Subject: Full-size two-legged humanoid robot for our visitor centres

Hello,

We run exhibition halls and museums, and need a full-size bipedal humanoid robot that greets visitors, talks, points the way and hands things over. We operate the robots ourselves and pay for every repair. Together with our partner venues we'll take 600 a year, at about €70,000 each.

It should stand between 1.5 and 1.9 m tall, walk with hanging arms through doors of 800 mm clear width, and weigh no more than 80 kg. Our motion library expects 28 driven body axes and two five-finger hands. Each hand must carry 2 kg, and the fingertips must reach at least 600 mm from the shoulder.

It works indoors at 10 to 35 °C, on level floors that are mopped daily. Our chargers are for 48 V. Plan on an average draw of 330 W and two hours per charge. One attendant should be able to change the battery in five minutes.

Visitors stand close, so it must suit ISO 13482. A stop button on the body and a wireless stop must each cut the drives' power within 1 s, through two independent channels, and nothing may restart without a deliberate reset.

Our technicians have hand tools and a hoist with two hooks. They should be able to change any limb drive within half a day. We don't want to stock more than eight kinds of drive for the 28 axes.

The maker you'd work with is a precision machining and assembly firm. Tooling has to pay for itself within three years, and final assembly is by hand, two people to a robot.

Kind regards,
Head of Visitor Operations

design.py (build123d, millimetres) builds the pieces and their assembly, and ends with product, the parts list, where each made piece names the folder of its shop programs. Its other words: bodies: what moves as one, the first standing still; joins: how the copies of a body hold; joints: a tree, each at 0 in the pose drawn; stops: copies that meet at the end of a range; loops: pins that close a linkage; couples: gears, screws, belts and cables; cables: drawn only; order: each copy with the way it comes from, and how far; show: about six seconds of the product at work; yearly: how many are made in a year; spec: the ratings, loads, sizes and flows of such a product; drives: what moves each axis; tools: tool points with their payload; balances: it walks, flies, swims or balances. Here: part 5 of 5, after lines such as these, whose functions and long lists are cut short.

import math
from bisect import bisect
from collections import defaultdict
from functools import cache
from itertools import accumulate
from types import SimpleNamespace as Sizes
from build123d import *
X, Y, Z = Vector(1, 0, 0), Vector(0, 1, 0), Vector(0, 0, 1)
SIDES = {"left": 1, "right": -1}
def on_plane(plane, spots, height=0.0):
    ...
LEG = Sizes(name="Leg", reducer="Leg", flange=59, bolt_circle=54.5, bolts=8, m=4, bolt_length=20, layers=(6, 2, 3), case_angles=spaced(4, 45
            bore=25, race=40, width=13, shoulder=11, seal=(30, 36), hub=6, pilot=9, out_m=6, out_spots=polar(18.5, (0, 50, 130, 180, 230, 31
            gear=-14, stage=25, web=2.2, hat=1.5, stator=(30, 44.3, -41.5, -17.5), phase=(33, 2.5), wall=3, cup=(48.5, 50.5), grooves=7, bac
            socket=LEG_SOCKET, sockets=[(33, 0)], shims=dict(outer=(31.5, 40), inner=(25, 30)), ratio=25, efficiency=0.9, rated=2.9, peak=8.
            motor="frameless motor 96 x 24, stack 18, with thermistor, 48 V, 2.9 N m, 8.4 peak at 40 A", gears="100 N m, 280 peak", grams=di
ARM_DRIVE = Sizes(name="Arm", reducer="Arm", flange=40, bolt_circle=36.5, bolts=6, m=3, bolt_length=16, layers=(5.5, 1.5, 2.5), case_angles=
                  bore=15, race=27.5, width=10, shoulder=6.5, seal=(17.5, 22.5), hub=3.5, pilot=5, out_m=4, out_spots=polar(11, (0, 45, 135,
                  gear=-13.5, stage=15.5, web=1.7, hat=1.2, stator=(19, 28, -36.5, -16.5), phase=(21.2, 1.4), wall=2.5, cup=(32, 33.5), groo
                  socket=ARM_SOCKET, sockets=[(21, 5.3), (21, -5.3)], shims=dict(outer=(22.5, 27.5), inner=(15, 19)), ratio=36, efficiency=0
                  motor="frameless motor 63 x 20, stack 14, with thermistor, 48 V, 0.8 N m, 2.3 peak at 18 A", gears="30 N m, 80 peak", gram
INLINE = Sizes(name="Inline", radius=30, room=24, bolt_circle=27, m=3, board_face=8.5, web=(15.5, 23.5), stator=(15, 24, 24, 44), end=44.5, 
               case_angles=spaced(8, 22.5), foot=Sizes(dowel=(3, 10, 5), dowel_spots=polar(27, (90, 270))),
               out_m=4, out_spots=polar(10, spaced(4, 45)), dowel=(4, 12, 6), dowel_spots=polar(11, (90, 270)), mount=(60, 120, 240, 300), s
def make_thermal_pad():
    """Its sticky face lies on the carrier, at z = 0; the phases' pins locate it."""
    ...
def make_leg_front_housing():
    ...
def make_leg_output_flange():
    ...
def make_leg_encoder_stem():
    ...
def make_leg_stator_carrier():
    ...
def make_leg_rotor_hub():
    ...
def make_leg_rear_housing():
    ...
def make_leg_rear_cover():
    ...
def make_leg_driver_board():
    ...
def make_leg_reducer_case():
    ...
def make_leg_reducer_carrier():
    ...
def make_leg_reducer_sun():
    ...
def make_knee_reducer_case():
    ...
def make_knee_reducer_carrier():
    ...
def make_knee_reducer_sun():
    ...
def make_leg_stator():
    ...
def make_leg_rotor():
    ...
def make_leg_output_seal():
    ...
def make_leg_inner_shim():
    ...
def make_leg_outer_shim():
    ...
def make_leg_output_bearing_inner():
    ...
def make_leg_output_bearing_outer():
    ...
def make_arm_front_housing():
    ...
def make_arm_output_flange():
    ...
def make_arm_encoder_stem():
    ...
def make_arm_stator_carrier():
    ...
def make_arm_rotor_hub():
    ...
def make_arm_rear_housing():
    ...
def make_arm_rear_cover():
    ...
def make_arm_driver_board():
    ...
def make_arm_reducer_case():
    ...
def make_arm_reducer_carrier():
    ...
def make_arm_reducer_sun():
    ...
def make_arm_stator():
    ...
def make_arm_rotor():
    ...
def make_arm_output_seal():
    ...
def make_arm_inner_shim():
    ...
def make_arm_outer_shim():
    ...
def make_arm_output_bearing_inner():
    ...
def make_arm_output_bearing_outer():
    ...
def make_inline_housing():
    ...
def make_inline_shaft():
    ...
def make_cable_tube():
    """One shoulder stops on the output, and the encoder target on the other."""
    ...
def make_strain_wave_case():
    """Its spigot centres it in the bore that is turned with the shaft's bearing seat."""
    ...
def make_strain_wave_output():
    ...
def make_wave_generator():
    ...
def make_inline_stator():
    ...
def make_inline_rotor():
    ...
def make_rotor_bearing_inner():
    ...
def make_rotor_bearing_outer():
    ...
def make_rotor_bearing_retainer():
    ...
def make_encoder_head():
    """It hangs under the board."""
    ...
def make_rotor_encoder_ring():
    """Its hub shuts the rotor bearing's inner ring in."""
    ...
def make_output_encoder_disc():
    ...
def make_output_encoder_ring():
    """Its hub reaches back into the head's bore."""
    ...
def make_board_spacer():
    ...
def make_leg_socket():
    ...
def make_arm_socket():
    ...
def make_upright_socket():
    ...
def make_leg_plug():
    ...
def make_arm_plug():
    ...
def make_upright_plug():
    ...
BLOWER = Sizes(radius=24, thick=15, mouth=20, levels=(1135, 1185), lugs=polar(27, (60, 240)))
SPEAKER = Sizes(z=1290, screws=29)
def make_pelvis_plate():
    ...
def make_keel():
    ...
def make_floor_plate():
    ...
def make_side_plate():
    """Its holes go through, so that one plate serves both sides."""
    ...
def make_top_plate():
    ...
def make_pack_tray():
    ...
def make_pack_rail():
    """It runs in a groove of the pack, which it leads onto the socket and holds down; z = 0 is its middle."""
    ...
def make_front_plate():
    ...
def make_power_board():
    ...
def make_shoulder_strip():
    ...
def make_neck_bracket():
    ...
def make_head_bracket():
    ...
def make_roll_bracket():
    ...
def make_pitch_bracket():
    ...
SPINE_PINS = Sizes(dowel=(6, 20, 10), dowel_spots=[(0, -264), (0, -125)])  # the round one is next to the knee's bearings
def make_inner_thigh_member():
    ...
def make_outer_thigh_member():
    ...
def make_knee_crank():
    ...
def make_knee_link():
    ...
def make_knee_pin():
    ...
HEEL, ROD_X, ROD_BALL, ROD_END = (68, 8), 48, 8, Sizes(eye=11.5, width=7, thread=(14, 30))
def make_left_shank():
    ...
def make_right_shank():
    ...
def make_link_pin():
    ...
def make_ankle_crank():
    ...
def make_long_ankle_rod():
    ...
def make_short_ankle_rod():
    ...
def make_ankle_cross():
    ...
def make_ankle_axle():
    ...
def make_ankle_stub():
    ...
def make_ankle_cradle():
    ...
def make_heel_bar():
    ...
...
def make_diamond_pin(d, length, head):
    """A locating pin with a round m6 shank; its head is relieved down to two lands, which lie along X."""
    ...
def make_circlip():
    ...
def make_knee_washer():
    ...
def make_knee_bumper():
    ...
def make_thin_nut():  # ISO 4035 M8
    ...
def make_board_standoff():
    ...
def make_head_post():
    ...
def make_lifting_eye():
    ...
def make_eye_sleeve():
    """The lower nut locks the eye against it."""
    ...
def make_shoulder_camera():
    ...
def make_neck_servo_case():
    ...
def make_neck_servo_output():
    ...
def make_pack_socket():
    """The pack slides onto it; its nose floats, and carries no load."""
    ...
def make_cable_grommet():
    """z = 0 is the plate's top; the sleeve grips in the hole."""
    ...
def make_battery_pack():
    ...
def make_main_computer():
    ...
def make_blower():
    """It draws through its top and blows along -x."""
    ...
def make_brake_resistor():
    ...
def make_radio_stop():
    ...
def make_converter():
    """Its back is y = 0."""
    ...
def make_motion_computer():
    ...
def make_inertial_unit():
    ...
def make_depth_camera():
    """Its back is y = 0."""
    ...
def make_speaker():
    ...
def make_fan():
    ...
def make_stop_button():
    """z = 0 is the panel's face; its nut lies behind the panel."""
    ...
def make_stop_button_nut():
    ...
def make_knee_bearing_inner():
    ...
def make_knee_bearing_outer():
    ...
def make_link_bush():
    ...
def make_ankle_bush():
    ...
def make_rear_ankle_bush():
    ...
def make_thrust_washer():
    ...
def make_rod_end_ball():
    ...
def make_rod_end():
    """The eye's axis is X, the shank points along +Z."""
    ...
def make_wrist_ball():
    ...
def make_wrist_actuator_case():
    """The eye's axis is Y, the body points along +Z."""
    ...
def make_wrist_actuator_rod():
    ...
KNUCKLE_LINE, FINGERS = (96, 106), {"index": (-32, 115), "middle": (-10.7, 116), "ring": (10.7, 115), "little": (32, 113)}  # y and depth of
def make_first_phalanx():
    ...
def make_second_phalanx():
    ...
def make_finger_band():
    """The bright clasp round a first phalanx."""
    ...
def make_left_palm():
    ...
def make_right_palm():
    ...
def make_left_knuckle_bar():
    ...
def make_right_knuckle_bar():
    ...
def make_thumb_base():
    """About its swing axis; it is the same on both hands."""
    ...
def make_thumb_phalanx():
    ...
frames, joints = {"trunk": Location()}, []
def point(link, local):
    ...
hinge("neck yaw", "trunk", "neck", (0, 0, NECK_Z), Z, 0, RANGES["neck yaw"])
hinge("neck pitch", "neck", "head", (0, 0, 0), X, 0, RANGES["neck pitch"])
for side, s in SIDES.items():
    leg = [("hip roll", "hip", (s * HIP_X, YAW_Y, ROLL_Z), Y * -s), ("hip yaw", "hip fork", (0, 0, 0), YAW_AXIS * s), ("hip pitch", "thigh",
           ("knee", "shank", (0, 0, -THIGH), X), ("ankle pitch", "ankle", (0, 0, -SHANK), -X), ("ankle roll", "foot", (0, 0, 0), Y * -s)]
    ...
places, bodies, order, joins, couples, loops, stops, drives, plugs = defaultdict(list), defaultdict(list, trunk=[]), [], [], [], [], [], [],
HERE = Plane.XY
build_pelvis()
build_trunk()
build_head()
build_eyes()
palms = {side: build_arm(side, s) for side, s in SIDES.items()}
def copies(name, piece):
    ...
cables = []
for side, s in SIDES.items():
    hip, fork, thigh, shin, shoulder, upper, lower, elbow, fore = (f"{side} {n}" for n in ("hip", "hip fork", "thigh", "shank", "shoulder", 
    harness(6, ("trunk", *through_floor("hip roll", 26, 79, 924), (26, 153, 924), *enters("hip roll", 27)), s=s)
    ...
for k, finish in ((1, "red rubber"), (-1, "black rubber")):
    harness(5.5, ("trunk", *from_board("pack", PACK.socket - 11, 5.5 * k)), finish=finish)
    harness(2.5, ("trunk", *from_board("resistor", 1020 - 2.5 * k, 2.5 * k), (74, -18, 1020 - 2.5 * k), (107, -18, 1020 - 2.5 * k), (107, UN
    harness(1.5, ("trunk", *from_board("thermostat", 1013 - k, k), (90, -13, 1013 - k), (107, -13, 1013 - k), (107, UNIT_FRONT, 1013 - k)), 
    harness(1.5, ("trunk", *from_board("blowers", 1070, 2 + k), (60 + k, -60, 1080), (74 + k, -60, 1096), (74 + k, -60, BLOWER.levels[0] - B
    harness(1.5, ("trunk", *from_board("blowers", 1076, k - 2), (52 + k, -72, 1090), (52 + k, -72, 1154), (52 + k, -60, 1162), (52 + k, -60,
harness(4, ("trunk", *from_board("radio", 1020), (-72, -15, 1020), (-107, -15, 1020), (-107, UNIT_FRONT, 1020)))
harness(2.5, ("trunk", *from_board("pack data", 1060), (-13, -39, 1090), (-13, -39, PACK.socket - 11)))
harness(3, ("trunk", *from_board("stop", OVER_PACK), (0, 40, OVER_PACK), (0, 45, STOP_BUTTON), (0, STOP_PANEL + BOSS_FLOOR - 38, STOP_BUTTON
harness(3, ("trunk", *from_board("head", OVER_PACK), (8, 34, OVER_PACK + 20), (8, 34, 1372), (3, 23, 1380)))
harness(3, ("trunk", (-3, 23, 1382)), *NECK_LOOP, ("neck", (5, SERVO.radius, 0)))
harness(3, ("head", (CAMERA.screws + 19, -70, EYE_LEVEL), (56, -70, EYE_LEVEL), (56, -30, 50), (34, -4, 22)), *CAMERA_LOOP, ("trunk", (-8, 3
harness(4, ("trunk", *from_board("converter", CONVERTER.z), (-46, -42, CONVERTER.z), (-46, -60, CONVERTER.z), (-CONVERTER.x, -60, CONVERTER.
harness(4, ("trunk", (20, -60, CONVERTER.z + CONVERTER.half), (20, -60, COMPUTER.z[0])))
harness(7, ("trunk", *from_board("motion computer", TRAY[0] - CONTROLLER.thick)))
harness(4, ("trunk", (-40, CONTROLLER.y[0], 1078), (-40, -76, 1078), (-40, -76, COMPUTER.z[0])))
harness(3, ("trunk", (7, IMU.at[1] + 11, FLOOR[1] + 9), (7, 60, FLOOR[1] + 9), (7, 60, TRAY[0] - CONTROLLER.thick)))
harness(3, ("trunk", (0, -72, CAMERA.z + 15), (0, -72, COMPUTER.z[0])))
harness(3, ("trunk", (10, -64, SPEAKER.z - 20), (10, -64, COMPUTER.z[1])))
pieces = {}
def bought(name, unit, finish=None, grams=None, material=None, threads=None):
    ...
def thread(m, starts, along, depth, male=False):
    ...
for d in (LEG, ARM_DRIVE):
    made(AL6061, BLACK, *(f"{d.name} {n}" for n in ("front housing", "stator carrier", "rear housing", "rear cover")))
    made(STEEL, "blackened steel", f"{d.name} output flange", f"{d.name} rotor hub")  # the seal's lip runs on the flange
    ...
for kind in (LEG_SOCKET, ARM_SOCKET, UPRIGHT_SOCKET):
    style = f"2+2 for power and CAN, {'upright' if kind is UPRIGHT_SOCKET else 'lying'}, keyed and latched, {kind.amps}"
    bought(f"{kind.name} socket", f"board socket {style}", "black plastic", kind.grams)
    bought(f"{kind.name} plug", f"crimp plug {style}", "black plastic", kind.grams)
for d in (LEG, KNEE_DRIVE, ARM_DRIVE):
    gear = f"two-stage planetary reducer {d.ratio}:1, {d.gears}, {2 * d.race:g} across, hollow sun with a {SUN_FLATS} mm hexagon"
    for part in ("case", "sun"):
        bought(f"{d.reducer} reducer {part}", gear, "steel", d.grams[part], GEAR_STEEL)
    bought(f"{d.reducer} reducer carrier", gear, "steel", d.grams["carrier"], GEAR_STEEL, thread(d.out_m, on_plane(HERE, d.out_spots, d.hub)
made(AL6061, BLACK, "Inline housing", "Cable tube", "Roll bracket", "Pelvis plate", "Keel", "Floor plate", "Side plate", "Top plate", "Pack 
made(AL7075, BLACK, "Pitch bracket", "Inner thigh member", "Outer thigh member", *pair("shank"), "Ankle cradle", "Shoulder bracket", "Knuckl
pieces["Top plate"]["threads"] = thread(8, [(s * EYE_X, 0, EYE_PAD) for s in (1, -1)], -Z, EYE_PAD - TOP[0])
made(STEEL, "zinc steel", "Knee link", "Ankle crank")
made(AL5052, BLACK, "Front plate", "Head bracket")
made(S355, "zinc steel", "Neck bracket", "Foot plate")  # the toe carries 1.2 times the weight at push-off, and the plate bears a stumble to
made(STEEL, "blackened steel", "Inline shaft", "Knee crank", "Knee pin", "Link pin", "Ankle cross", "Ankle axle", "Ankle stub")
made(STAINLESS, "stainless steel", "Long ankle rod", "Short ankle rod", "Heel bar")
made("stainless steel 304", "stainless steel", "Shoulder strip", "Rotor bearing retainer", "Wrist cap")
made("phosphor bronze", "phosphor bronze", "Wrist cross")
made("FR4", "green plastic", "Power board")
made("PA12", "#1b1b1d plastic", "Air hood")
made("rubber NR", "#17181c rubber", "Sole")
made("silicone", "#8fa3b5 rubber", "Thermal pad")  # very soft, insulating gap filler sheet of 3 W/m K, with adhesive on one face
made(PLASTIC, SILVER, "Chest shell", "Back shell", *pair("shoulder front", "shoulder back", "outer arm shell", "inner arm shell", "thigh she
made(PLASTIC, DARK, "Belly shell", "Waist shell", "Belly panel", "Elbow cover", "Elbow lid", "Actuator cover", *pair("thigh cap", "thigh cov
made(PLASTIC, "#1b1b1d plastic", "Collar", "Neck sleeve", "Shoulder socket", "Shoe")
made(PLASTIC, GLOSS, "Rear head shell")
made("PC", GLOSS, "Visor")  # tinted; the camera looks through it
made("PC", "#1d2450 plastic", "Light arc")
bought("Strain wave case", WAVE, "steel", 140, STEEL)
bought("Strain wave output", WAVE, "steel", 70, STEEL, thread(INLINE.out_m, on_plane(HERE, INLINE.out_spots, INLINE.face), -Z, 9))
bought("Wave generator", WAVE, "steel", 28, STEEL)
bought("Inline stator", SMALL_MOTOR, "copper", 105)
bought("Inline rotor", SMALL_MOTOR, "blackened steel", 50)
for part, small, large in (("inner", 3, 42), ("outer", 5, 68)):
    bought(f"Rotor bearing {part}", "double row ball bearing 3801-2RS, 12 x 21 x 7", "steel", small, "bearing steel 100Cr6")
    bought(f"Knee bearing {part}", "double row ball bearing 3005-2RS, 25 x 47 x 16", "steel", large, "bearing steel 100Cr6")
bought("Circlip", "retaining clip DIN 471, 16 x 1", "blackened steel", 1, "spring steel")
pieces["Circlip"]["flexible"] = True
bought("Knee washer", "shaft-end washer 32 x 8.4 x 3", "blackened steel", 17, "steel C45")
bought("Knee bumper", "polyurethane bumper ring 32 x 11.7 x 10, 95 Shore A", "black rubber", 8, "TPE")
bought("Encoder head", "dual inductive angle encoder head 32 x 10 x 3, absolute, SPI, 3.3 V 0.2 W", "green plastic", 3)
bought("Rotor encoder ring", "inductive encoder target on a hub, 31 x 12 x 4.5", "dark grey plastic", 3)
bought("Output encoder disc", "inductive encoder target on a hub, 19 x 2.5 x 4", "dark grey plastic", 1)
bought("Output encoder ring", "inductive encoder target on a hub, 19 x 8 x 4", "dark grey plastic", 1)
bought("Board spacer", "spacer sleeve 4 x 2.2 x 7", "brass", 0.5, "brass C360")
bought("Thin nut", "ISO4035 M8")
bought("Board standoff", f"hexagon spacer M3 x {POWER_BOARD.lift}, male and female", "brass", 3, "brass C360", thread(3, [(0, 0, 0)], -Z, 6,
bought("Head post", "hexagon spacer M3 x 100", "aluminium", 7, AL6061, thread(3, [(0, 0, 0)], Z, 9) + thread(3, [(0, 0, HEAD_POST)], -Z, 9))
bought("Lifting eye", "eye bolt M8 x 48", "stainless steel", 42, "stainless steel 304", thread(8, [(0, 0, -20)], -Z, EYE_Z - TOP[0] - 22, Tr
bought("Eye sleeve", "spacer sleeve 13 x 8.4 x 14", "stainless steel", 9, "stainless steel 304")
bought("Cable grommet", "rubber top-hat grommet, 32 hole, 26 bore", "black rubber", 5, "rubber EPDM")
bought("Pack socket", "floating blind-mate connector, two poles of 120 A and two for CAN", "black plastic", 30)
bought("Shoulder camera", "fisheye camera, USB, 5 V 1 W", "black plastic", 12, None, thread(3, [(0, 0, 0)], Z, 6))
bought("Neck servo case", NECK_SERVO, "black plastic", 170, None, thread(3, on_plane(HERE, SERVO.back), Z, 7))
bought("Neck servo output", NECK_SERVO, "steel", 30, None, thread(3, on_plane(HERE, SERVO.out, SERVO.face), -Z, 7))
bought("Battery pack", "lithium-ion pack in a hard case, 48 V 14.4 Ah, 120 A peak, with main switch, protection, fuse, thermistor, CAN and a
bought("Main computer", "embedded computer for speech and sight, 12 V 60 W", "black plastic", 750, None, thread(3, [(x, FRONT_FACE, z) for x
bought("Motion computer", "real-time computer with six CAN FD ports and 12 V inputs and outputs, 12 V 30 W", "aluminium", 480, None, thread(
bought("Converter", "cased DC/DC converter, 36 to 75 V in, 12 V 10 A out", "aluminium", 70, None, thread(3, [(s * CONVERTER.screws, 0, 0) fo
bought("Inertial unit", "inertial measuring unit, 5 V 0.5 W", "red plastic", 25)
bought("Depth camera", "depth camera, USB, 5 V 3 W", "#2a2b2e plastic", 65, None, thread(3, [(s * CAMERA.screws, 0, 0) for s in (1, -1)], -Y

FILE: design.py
bought("Speaker", "speaker with amplifier and microphone array, 12 V 5 W", "black plastic", 70, None, thread(3, [(s * SPEAKER.screws, 0, 0) for s in (1, -1)], -Y, 8))
bought("Fan", "fan 40 x 10, 12 V 1.5 W", "black plastic", 15)
bought("Blower", "radial fan 50 x 15, 12 V 2 W, 8 m3/h", "black plastic", 25, None, thread(3, on_plane(HERE, BLOWER.lugs), Z, 8))
bought("Brake resistor", "flat aluminium-clad brake resistor 4.7 ohm, for pulses of 1 kJ, with a thermostat that opens at 80 C", "aluminium", 45)
bought("Radio stop", "receiver of a radio emergency stop, two safety contacts and one for reset, 12 V 1 W", "black plastic", 30)
bought("Stop button", "emergency stop switch, 22 mm, latching, two normally closed contacts", "red plastic", 40, None, thread(22, [(0, 0, 0)], -Z, 38, True))
bought("Stop button nut", "panel nut M22 x 1", "black plastic", 3, None, thread(22, [(0, 0, 0)], -Z, 5))
for part, size, grams in (("Link bush", "16 x 18 x 10", 4), ("Ankle bush", "12 x 14 x 6", 2), ("Rear ankle bush", "10 x 12 x 6", 2)):
    bought(part, f"plain bearing {size}, steel with PTFE", "phosphor bronze", grams, "phosphor bronze")
bought("Thrust washer", "thrust washer 12 x 18 x 1, steel with PTFE", "phosphor bronze", 1, "phosphor bronze")
ROD_END_UNIT, PUSHER = "rod end M8 with a necked 8 mm ball, 25 degrees", f"linear servo actuator with 4 mm ball eyes, 24 to 60 V, 200 N, 300 peak, stroke {PUSH_STROKE}"
bought("Rod end", ROD_END_UNIT, "stainless steel", 26, "stainless steel 304", thread(8, [(0, 0, ROD_END.thread[1])], -Z, ROD_END.thread[1] - ROD_END.thread[0]))
bought("Rod end ball", ROD_END_UNIT, "stainless steel", 9, "bearing steel 100Cr6")
for part, finish, grams in (("actuator case", "black plastic", 62), ("actuator rod", "stainless steel", 14), ("ball", "stainless steel", 3)):
    bought(f"Wrist {part}", PUSHER, finish, grams)
HAND = "five-finger servo hand with six lead screw actuators, 24 to 60 V, 10 N a finger"
for side in SIDES:
    bought(f"{side.title()} palm", HAND, "#333436 plastic", 300, None, thread(3, on_plane(HERE, HAND_SCREWS, -WRIST_BASE[1]), -Z, 8))
    bought(f"{side.title()} knuckle bar", HAND, "aluminium", 60)
for part, finish, grams in (("First phalanx", "#333436 plastic", 12), ("Second phalanx", "#252628 rubber", 8), ("Finger band", "aluminium", 2), ("Thumb base", "#333436 plastic", 55), ("Thumb phalanx", "#333436 plastic", 16)):
    bought(part, HAND, finish, grams, "PA6-GF30")
for diameter, length, _ in (d.dowel for d in (LEG, ARM_DRIVE, INLINE, INLINE.foot, SPINE_PINS)):
    bought(f"Diamond pin {diameter}x{length}", f"diamond locating pin {diameter} m6 x {length}, hardened and ground", "steel", round(diameter ** 2 * length / 170, 1), "bearing steel 100Cr6")
for name in places:
    for kind, standard in (("Cap screw", "ISO4762"), ("Button screw", "ISO7380"), ("Tapping screw", "TAPPING"), ("Dowel", "ISO2338")):
        if name.startswith(kind):
            bought(name, name.replace(kind, standard), "steel" if kind in ("Dowel", "Cap screw") else "blackened steel")


def pose(**angles):
    named = {name.replace("_", " "): angle for name, angle in angles.items()}
    return {joint: angle for name, angle in named.items() for joint in ([name] if name.split()[0] in (*SIDES, "neck") else [f"{side} {name}" for side in SIDES])}


GRIP = dict.fromkeys(FINGERS, 50)
SHOW = [(pose(neck_yaw=-40, neck_pitch=-10, right_shoulder_pitch=60, right_shoulder_roll=25, right_arm_yaw=35, right_elbow=-20, right_wrist_tilt=20, left_shoulder_roll=-25, left_elbow=-50), 1.3),
        (pose(neck_yaw=0, neck_pitch=0, right_arm_yaw=-20, right_elbow=25, right_wrist_tilt=-20, right_forearm_roll=50), 0.8),
        (pose(neck_yaw=45, neck_pitch=12, left_shoulder_pitch=45, left_shoulder_roll=25, left_arm_yaw=-30, left_elbow=-65, left_forearm_roll=60, left_wrist_pitch=-40, right_shoulder_pitch=-10, right_shoulder_roll=-10,
              right_wrist_tilt=0, right_wrist_pitch=35, **{f"right_{f}": a for f, a in GRIP.items()}, right_thumb_swing=40), 1.3),
        (pose(neck_yaw=0, neck_pitch=0, left_hip_pitch=42, left_knee=58, left_ankle_pitch=-10, left_hip_roll=8, left_hip_yaw=15, left_ankle_roll=-8, left_shoulder_pitch=-15, left_shoulder_roll=-25, left_elbow=-20,
              right_shoulder_pitch=15), 0.9),
        (pose(left_hip_pitch=0, left_knee=0, left_ankle_pitch=0, left_hip_roll=0, left_hip_yaw=0, left_ankle_roll=0), 0.7),
        (pose(right_hip_pitch=42, right_knee=58, right_ankle_pitch=-10, right_hip_roll=8, right_hip_yaw=15, right_ankle_roll=-8, left_shoulder_pitch=35, right_shoulder_pitch=-35), 0.9)]
SHOW.append(({joint: 0 for move, _ in SHOW for joint in move}, 1.1))

if __name__ == "__main__":
    assembly = Compound(children=[
        *copies("Pelvis plate", make_pelvis_plate()),  # Pelvis plate
        *copies("Leg front housing", make_leg_front_housing()),  # Leg front housing
        *copies("Leg output seal", make_leg_output_seal()),  # Leg output seal

        *copies("Leg output bearing outer", make_leg_output_bearing_outer()),  # Leg output bearing outer
        *copies("Leg stator carrier", make_leg_stator_carrier()),  # Leg stator carrier
        *copies("Leg stator", make_leg_stator()),  # Leg stator
        *copies("Leg rear housing", make_leg_rear_housing()),  # Leg rear housing
        *copies("Leg rear cover", make_leg_rear_cover()),  # Leg rear cover
        *copies("Leg output bearing inner", make_leg_output_bearing_inner()),  # Leg output bearing inner
        *copies("Leg output flange", make_leg_output_flange()),  # Leg output flange
        *copies("Leg encoder stem", make_leg_encoder_stem()),  # Leg encoder stem
        *copies("Leg outer shim", make_leg_outer_shim()),  # Leg outer shim
        *copies("Leg inner shim", make_leg_inner_shim()),  # Leg inner shim
        *copies("Leg reducer case", make_leg_reducer_case()),  # Leg reducer case
        *copies("Leg reducer carrier", make_leg_reducer_carrier()),  # Leg reducer carrier
        *copies("Leg reducer sun", make_leg_reducer_sun()),  # Leg reducer sun
        *copies("Leg rotor hub", make_leg_rotor_hub()),  # Leg rotor hub
        *copies("Leg rotor", make_leg_rotor()),  # Leg rotor
        *copies("Rotor bearing outer", make_rotor_bearing_outer()),  # Rotor bearing outer
        *copies("Rotor bearing inner", make_rotor_bearing_inner()),  # Rotor bearing inner
        *copies("Rotor bearing retainer", make_rotor_bearing_retainer()),  # Rotor bearing retainer
        *copies("Rotor encoder ring", make_rotor_encoder_ring()),  # Rotor encoder ring
        *copies("Output encoder disc", make_output_encoder_disc()),  # Output encoder disc
        *copies("Leg driver board", make_leg_driver_board()),  # Leg driver board
        *copies("Encoder head", make_encoder_head()),  # Encoder head
        *copies("Leg socket", make_leg_socket()),  # Leg socket
        *copies("Leg plug", make_leg_plug()),  # Leg plug
        *copies("Roll bracket", make_roll_bracket()),  # Roll bracket
        *copies("Inner thigh member", make_inner_thigh_member()),  # Inner thigh member
        *copies("Knee bearing outer", make_knee_bearing_outer()),  # Knee bearing outer
        *copies("Knee bearing inner", make_knee_bearing_inner()),  # Knee bearing inner
        *copies("Outer thigh member", make_outer_thigh_member()),  # Outer thigh member
        *copies("Knee link", make_knee_link()),  # Knee link
        *copies("Link bush", make_link_bush()),  # Link bush
        *copies("Knee crank", make_knee_crank()),  # Knee crank
        *copies("Circlip", make_circlip()),  # Circlip
        *copies("Link pin", make_link_pin()),  # Link pin
        *copies("Left shank", make_left_shank()),  # Left shank
        *copies("Ankle cradle", make_ankle_cradle()),  # Ankle cradle
        *copies("Heel bar", make_heel_bar()),  # Heel bar
        *copies("Ankle cross", make_ankle_cross()),  # Ankle cross
        *copies("Foot plate", make_foot_plate()),  # Foot plate
        *copies("Sole", make_sole()),  # Sole
        *copies("Rear ankle bush", make_rear_ankle_bush()),  # Rear ankle bush
        *copies("Ankle bush", make_ankle_bush()),  # Ankle bush
        *copies("Thrust washer", make_thrust_washer()),  # Thrust washer
        *copies("Ankle axle", make_ankle_axle()),  # Ankle axle
        *copies("Shoe", make_shoe()),  # Shoe
        *copies("Ankle stub", make_ankle_stub()),  # Ankle stub
        *copies("Arm front housing", make_arm_front_housing()),  # Arm front housing
        *copies("Arm output seal", make_arm_output_seal()),  # Arm output seal
        *copies("Arm output bearing outer", make_arm_output_bearing_outer()),  # Arm output bearing outer
        *copies("Arm stator carrier", make_arm_stator_carrier()),  # Arm stator carrier
        *copies("Arm stator", make_arm_stator()),  # Arm stator
        *copies("Arm rear housing", make_arm_rear_housing()),  # Arm rear housing
        *copies("Arm rear cover", make_arm_rear_cover()),  # Arm rear cover
        *copies("Arm output bearing inner", make_arm_output_bearing_inner()),  # Arm output bearing inner
        *copies("Arm output flange", make_arm_output_flange()),  # Arm output flange
        *copies("Arm encoder stem", make_arm_encoder_stem()),  # Arm encoder stem
        *copies("Arm outer shim", make_arm_outer_shim()),  # Arm outer shim
        *copies("Arm inner shim", make_arm_inner_shim()),  # Arm inner shim
        *copies("Arm reducer case", make_arm_reducer_case()),  # Arm reducer case
        *copies("Arm reducer carrier", make_arm_reducer_carrier()),  # Arm reducer carrier
        *copies("Arm reducer sun", make_arm_reducer_sun()),  # Arm reducer sun
        *copies("Arm rotor hub", make_arm_rotor_hub()),  # Arm rotor hub
        *copies("Arm rotor", make_arm_rotor()),  # Arm rotor
        *copies("Thermal pad", make_thermal_pad()),  # Thermal pad
        *copies("Arm driver board", make_arm_driver_board()),  # Arm driver board
        *copies("Arm socket", make_arm_socket()),  # Arm socket
        *copies("Arm plug", make_arm_plug()),  # Arm plug
        *copies("Ankle crank", make_ankle_crank()),  # Ankle crank
        *copies("Thin nut", make_thin_nut()),  # Thin nut
        *copies("Rod end", make_rod_end()),  # Rod end
        *copies("Rod end ball", make_rod_end_ball()),  # Rod end ball
        *copies("Long ankle rod", make_long_ankle_rod()),  # Long ankle rod
        *copies("Short ankle rod", make_short_ankle_rod()),  # Short ankle rod
        *copies("Knee reducer case", make_knee_reducer_case()),  # Knee reducer case
        *copies("Knee reducer carrier", make_knee_reducer_carrier()),  # Knee reducer carrier
        *copies("Knee reducer sun", make_knee_reducer_sun()),  # Knee reducer sun
        *copies("Pitch bracket", make_pitch_bracket()),  # Pitch bracket
        *copies("Knee pin", make_knee_pin()),  # Knee pin
        *copies("Knee washer", make_knee_washer()),  # Knee washer
        *copies("Knee bumper", make_knee_bumper()),  # Knee bumper
        *copies("Knee cheek", make_knee_cheek()),  # Knee cheek
        *copies("Other knee cheek", make_other_knee_cheek()),  # Other knee cheek
        *copies("Left thigh shell", make_left_thigh_shell()),  # Left thigh shell
        *copies("Left thigh cap", make_left_thigh_cap()),  # Left thigh cap
        *copies("Left thigh cover", make_left_thigh_cover()),  # Left thigh cover
        *copies("Left shin shell", make_left_shin_shell()),  # Left shin shell
        *copies("Right shank", make_right_shank()),  # Right shank
        *copies("Right thigh shell", make_right_thigh_shell()),  # Right thigh shell
        *copies("Right thigh cap", make_right_thigh_cap()),  # Right thigh cap
        *copies("Right thigh cover", make_right_thigh_cover()),  # Right thigh cover
        *copies("Right shin shell", make_right_shin_shell()),  # Right shin shell
        *copies("Keel", make_keel()),  # Keel
        *copies("Floor plate", make_floor_plate()),  # Floor plate
        *copies("Cable grommet", make_cable_grommet()),  # Cable grommet
        *copies("Side plate", make_side_plate()),  # Side plate
        *copies("Fan", make_fan()),  # Fan
        *copies("Brake resistor", make_brake_resistor()),  # Brake resistor
        *copies("Pack rail", make_pack_rail()),  # Pack rail
        *copies("Shoulder socket", make_shoulder_socket()),  # Shoulder socket
        *copies("Radio stop", make_radio_stop()),  # Radio stop
        *copies("Inertial unit", make_inertial_unit()),  # Inertial unit
        *copies("Board standoff", make_board_standoff()),  # Board standoff
        *copies("Power board", make_power_board()),  # Power board
        *copies("Pack tray", make_pack_tray()),  # Pack tray
        *copies("Motion computer", make_motion_computer()),  # Motion computer
        *copies("Pack socket", make_pack_socket()),  # Pack socket
        *copies("Neck servo case", make_neck_servo_case()),  # Neck servo case
        *copies("Neck servo output", make_neck_servo_output()),  # Neck servo output
        *copies("Top plate", make_top_plate()),  # Top plate
        *copies("Main computer", make_main_computer()),  # Main computer
        *copies("Depth camera", make_depth_camera()),  # Depth camera
        *copies("Speaker", make_speaker()),  # Speaker
        *copies("Converter", make_converter()),  # Converter
        *copies("Front plate", make_front_plate()),  # Front plate
        *copies("Blower", make_blower()),  # Blower
        *copies("Air hood", make_air_hood()),  # Air hood
        *copies("Chest shell", make_chest_shell()),  # Chest shell
        *copies("Belly shell", make_belly_shell()),  # Belly shell
        *copies("Light arc", make_light_arc()),  # Light arc
        *copies("Belly panel", make_belly_panel()),  # Belly panel
        *copies("Left grille", make_left_grille()),  # Left grille
        *copies("Right grille", make_right_grille()),  # Right grille
        *copies("Stop button", make_stop_button()),  # Stop button
        *copies("Stop button nut", make_stop_button_nut()),  # Stop button nut
        *copies("Back shell", make_back_shell()),  # Back shell
        *copies("Waist shell", make_waist_shell()),  # Waist shell
        *copies("Battery pack", make_battery_pack()),  # Battery pack
        *copies("Collar", make_collar()),  # Collar
        *copies("Head bracket", make_head_bracket()),  # Head bracket
        *copies("Head post", make_head_post()),  # Head post
        *copies("Neck bracket", make_neck_bracket()),  # Neck bracket
        *copies("Neck sleeve", make_neck_sleeve()),  # Neck sleeve
        *copies("Visor", make_visor()),  # Visor
        *copies("Rear head shell", make_rear_head_shell()),  # Rear head shell
        *copies("Shoulder strip", make_shoulder_strip()),  # Shoulder strip
        *copies("Shoulder camera", make_shoulder_camera()),  # Shoulder camera
        *copies("Lifting eye", make_lifting_eye()),  # Lifting eye
        *copies("Eye sleeve", make_eye_sleeve()),  # Eye sleeve
        *copies("Shoulder bracket", make_shoulder_bracket()),  # Shoulder bracket
        *copies("Inline housing", make_inline_housing()),  # Inline housing
        *copies("Inline stator", make_inline_stator()),  # Inline stator
        *copies("Strain wave case", make_strain_wave_case()),  # Strain wave case
        *copies("Inline shaft", make_inline_shaft()),  # Inline shaft
        *copies("Inline rotor", make_inline_rotor()),  # Inline rotor
        *copies("Wave generator", make_wave_generator()),  # Wave generator
        *copies("Strain wave output", make_strain_wave_output()),  # Strain wave output
        *copies("Cable tube", make_cable_tube()),  # Cable tube
        *copies("Output encoder ring", make_output_encoder_ring()),  # Output encoder ring
        *copies("Board spacer", make_board_spacer()),  # Board spacer
        *copies("Upright socket", make_upright_socket()),  # Upright socket
        *copies("Upright plug", make_upright_plug()),  # Upright plug
        *copies("Knuckle", make_knuckle()),  # Knuckle
        *copies("Left shoulder back", make_left_shoulder_back()),  # Left shoulder back
        *copies("Left shoulder front", make_left_shoulder_front()),  # Left shoulder front
        *copies("Elbow bracket", make_elbow_bracket()),  # Elbow bracket
        *copies("Elbow cover", make_elbow_cover()),  # Elbow cover
        *copies("Elbow lid", make_elbow_lid()),  # Elbow lid
        *copies("Cuff half", make_cuff_half()),  # Cuff half
        *copies("Other cuff half", make_other_cuff_half()),  # Other cuff half
        *copies("Left inner arm shell", make_left_inner_arm_shell()),  # Left inner arm shell
        *copies("Left outer arm shell", make_left_outer_arm_shell()),  # Left outer arm shell
        *copies("Forearm spine", make_forearm_spine()),  # Forearm spine
        *copies("Wrist yoke", make_wrist_yoke()),  # Wrist yoke
        *copies("Wrist cross", make_wrist_cross()),  # Wrist cross
        *copies("Wrist cap", make_wrist_cap()),  # Wrist cap
        *copies("Left palm", make_left_palm()),  # Left palm
        *copies("Left knuckle bar", make_left_knuckle_bar()),  # Left knuckle bar
        *copies("First phalanx", make_first_phalanx()),  # First phalanx
        *copies("Second phalanx", make_second_phalanx()),  # Second phalanx
        *copies("Finger band", make_finger_band()),  # Finger band
        *copies("Thumb base", make_thumb_base()),  # Thumb base
        *copies("Thumb phalanx", make_thumb_phalanx()),  # Thumb phalanx
        *copies("Wrist actuator case", make_wrist_actuator_case()),  # Wrist actuator case
        *copies("Wrist actuator rod", make_wrist_actuator_rod()),  # Wrist actuator rod
        *copies("Wrist ball", make_wrist_ball()),  # Wrist ball
        *copies("Forearm shell", make_forearm_shell()),  # Forearm shell
        *copies("Forearm lid", make_forearm_lid()),  # Forearm lid
        *copies("Actuator cover", make_actuator_cover()),  # Actuator cover
        *copies("Right shoulder back", make_right_shoulder_back()),  # Right shoulder back
        *copies("Right shoulder front", make_right_shoulder_front()),  # Right shoulder front
        *copies("Right inner arm shell", make_right_inner_arm_shell()),  # Right inner arm shell
        *copies("Right outer arm shell", make_right_outer_arm_shell()),  # Right outer arm shell
        *copies("Right palm", make_right_palm()),  # Right palm
        *copies("Right knuckle bar", make_right_knuckle_bar()),  # Right knuckle bar
        *copies("Cap screw M2x5", make_cap_screw(2, 5)),  # Cap screw M2x5
        *copies("Cap screw M2x6", make_cap_screw(2, 6)),  # Cap screw M2x6
        *copies("Cap screw M2x14", make_cap_screw(2, 14)),  # Cap screw M2x14
        *copies("Cap screw M2.5x5", make_cap_screw(2.5, 5)),  # Cap screw M2.5x5
        *copies("Cap screw M2.5x8", make_cap_screw(2.5, 8)),  # Cap screw M2.5x8
        *copies("Cap screw M3x6", make_cap_screw(3, 6)),  # Cap screw M3x6
        *copies("Cap screw M3x8", make_cap_screw(3, 8)),  # Cap screw M3x8
        *copies("Cap screw M3x10", make_cap_screw(3, 10)),  # Cap screw M3x10
        *copies("Cap screw M3x12", make_cap_screw(3, 12)),  # Cap screw M3x12
        *copies("Cap screw M3x14", make_cap_screw(3, 14)),  # Cap screw M3x14
        *copies("Cap screw M3x16", make_cap_screw(3, 16)),  # Cap screw M3x16
        *copies("Cap screw M4x10", make_cap_screw(4, 10)),  # Cap screw M4x10
        *copies("Cap screw M4x14", make_cap_screw(4, 14)),  # Cap screw M4x14
        *copies("Cap screw M4x16", make_cap_screw(4, 16)),  # Cap screw M4x16
        *copies("Cap screw M4x18", make_cap_screw(4, 18)),  # Cap screw M4x18
        *copies("Cap screw M4x20", make_cap_screw(4, 20)),  # Cap screw M4x20
        *copies("Cap screw M5x30", make_cap_screw(5, 30)),  # Cap screw M5x30
        *copies("Cap screw M6x20", make_cap_screw(6, 20)),  # Cap screw M6x20
        *copies("Cap screw M6x25", make_cap_screw(6, 25)),  # Cap screw M6x25
        *copies("Cap screw M6x30", make_cap_screw(6, 30)),  # Cap screw M6x30
        *copies("Button screw M3x8", make_button_screw(3, 8)),  # Button screw M3x8
        *copies("Button screw M6x16", make_button_screw(6, 16)),  # Button screw M6x16
        *copies("Button screw M6x25", make_button_screw(6, 25)),  # Button screw M6x25
        *copies("Button screw M8x16", make_button_screw(8, 16)),  # Button screw M8x16
        *copies("Button screw M8x30", make_button_screw(8, 30)),  # Button screw M8x30
        *copies("Tapping screw 3.5x13", make_tapping_screw(13)),  # Tapping screw 3.5x13
        *copies("Tapping screw 3.5x16", make_tapping_screw(16)),  # Tapping screw 3.5x16
        *copies("Tapping screw 3.5x19", make_tapping_screw(19)),  # Tapping screw 3.5x19
        *copies("Tapping screw 3.5x22", make_tapping_screw(22)),  # Tapping screw 3.5x22
        *copies("Tapping screw 3.5x45", make_tapping_screw(45)),  # Tapping screw 3.5x45
        *copies("Dowel 3x10", make_dowel(3, 10)),  # Dowel 3x10
        *copies("Dowel 3x14", make_dowel(3, 14)),  # Dowel 3x14
        *copies("Dowel 4x12", make_dowel(4, 12)),  # Dowel 4x12
        *copies("Dowel 4x16", make_dowel(4, 16)),  # Dowel 4x16
        *copies("Dowel 5x12", make_dowel(5, 12)),  # Dowel 5x12
        *copies("Dowel 5x20", make_dowel(5, 20)),  # Dowel 5x20
        *copies("Dowel 5x50", make_dowel(5, 50)),  # Dowel 5x50
        *copies("Dowel 6x20", make_dowel(6, 20)),  # Dowel 6x20
        *copies("Dowel 8x26", make_dowel(8, 26)),  # Dowel 8x26
        *copies("Dowel 12x20", make_dowel(12, 20)),  # Dowel 12x20
        *copies("Diamond pin 3x10", make_diamond_pin(*INLINE.foot.dowel)),  # Diamond pin 3x10
        *copies("Diamond pin 4x12", make_diamond_pin(*INLINE.dowel)),  # Diamond pin 4x12
        *copies("Diamond pin 5x20", make_diamond_pin(*ARM_DRIVE.dowel)),  # Diamond pin 5x20
        *copies("Diamond pin 6x20", make_diamond_pin(*SPINE_PINS.dowel)),  # Diamond pin 6x20
        *copies("Diamond pin 8x26", make_diamond_pin(*LEG.dowel)),  # Diamond pin 8x26
    ])

product = {
    "name": "Full-size bipedal humanoid robot",
    "yearly": 600,
    "pieces": pieces, "bodies": dict(bodies), "joins": joins, "joints": joints, "loops": loops, "couples": couples, "stops": stops, "drives": drives, "cables": cables, "order": order,
    "tools": [{"on": palms[side], "at": point(f"{side} hand", (-30 * s, 0, -80)), "payload_kg": 2} for side, s in SIDES.items()],
    "balances": True,
    "show": [{"move": move, "seconds": seconds} for move, seconds in SHOW],
    "spec": {"grams": 69000, "volts": 48, "watts": 330, "run_hours": 2},
}
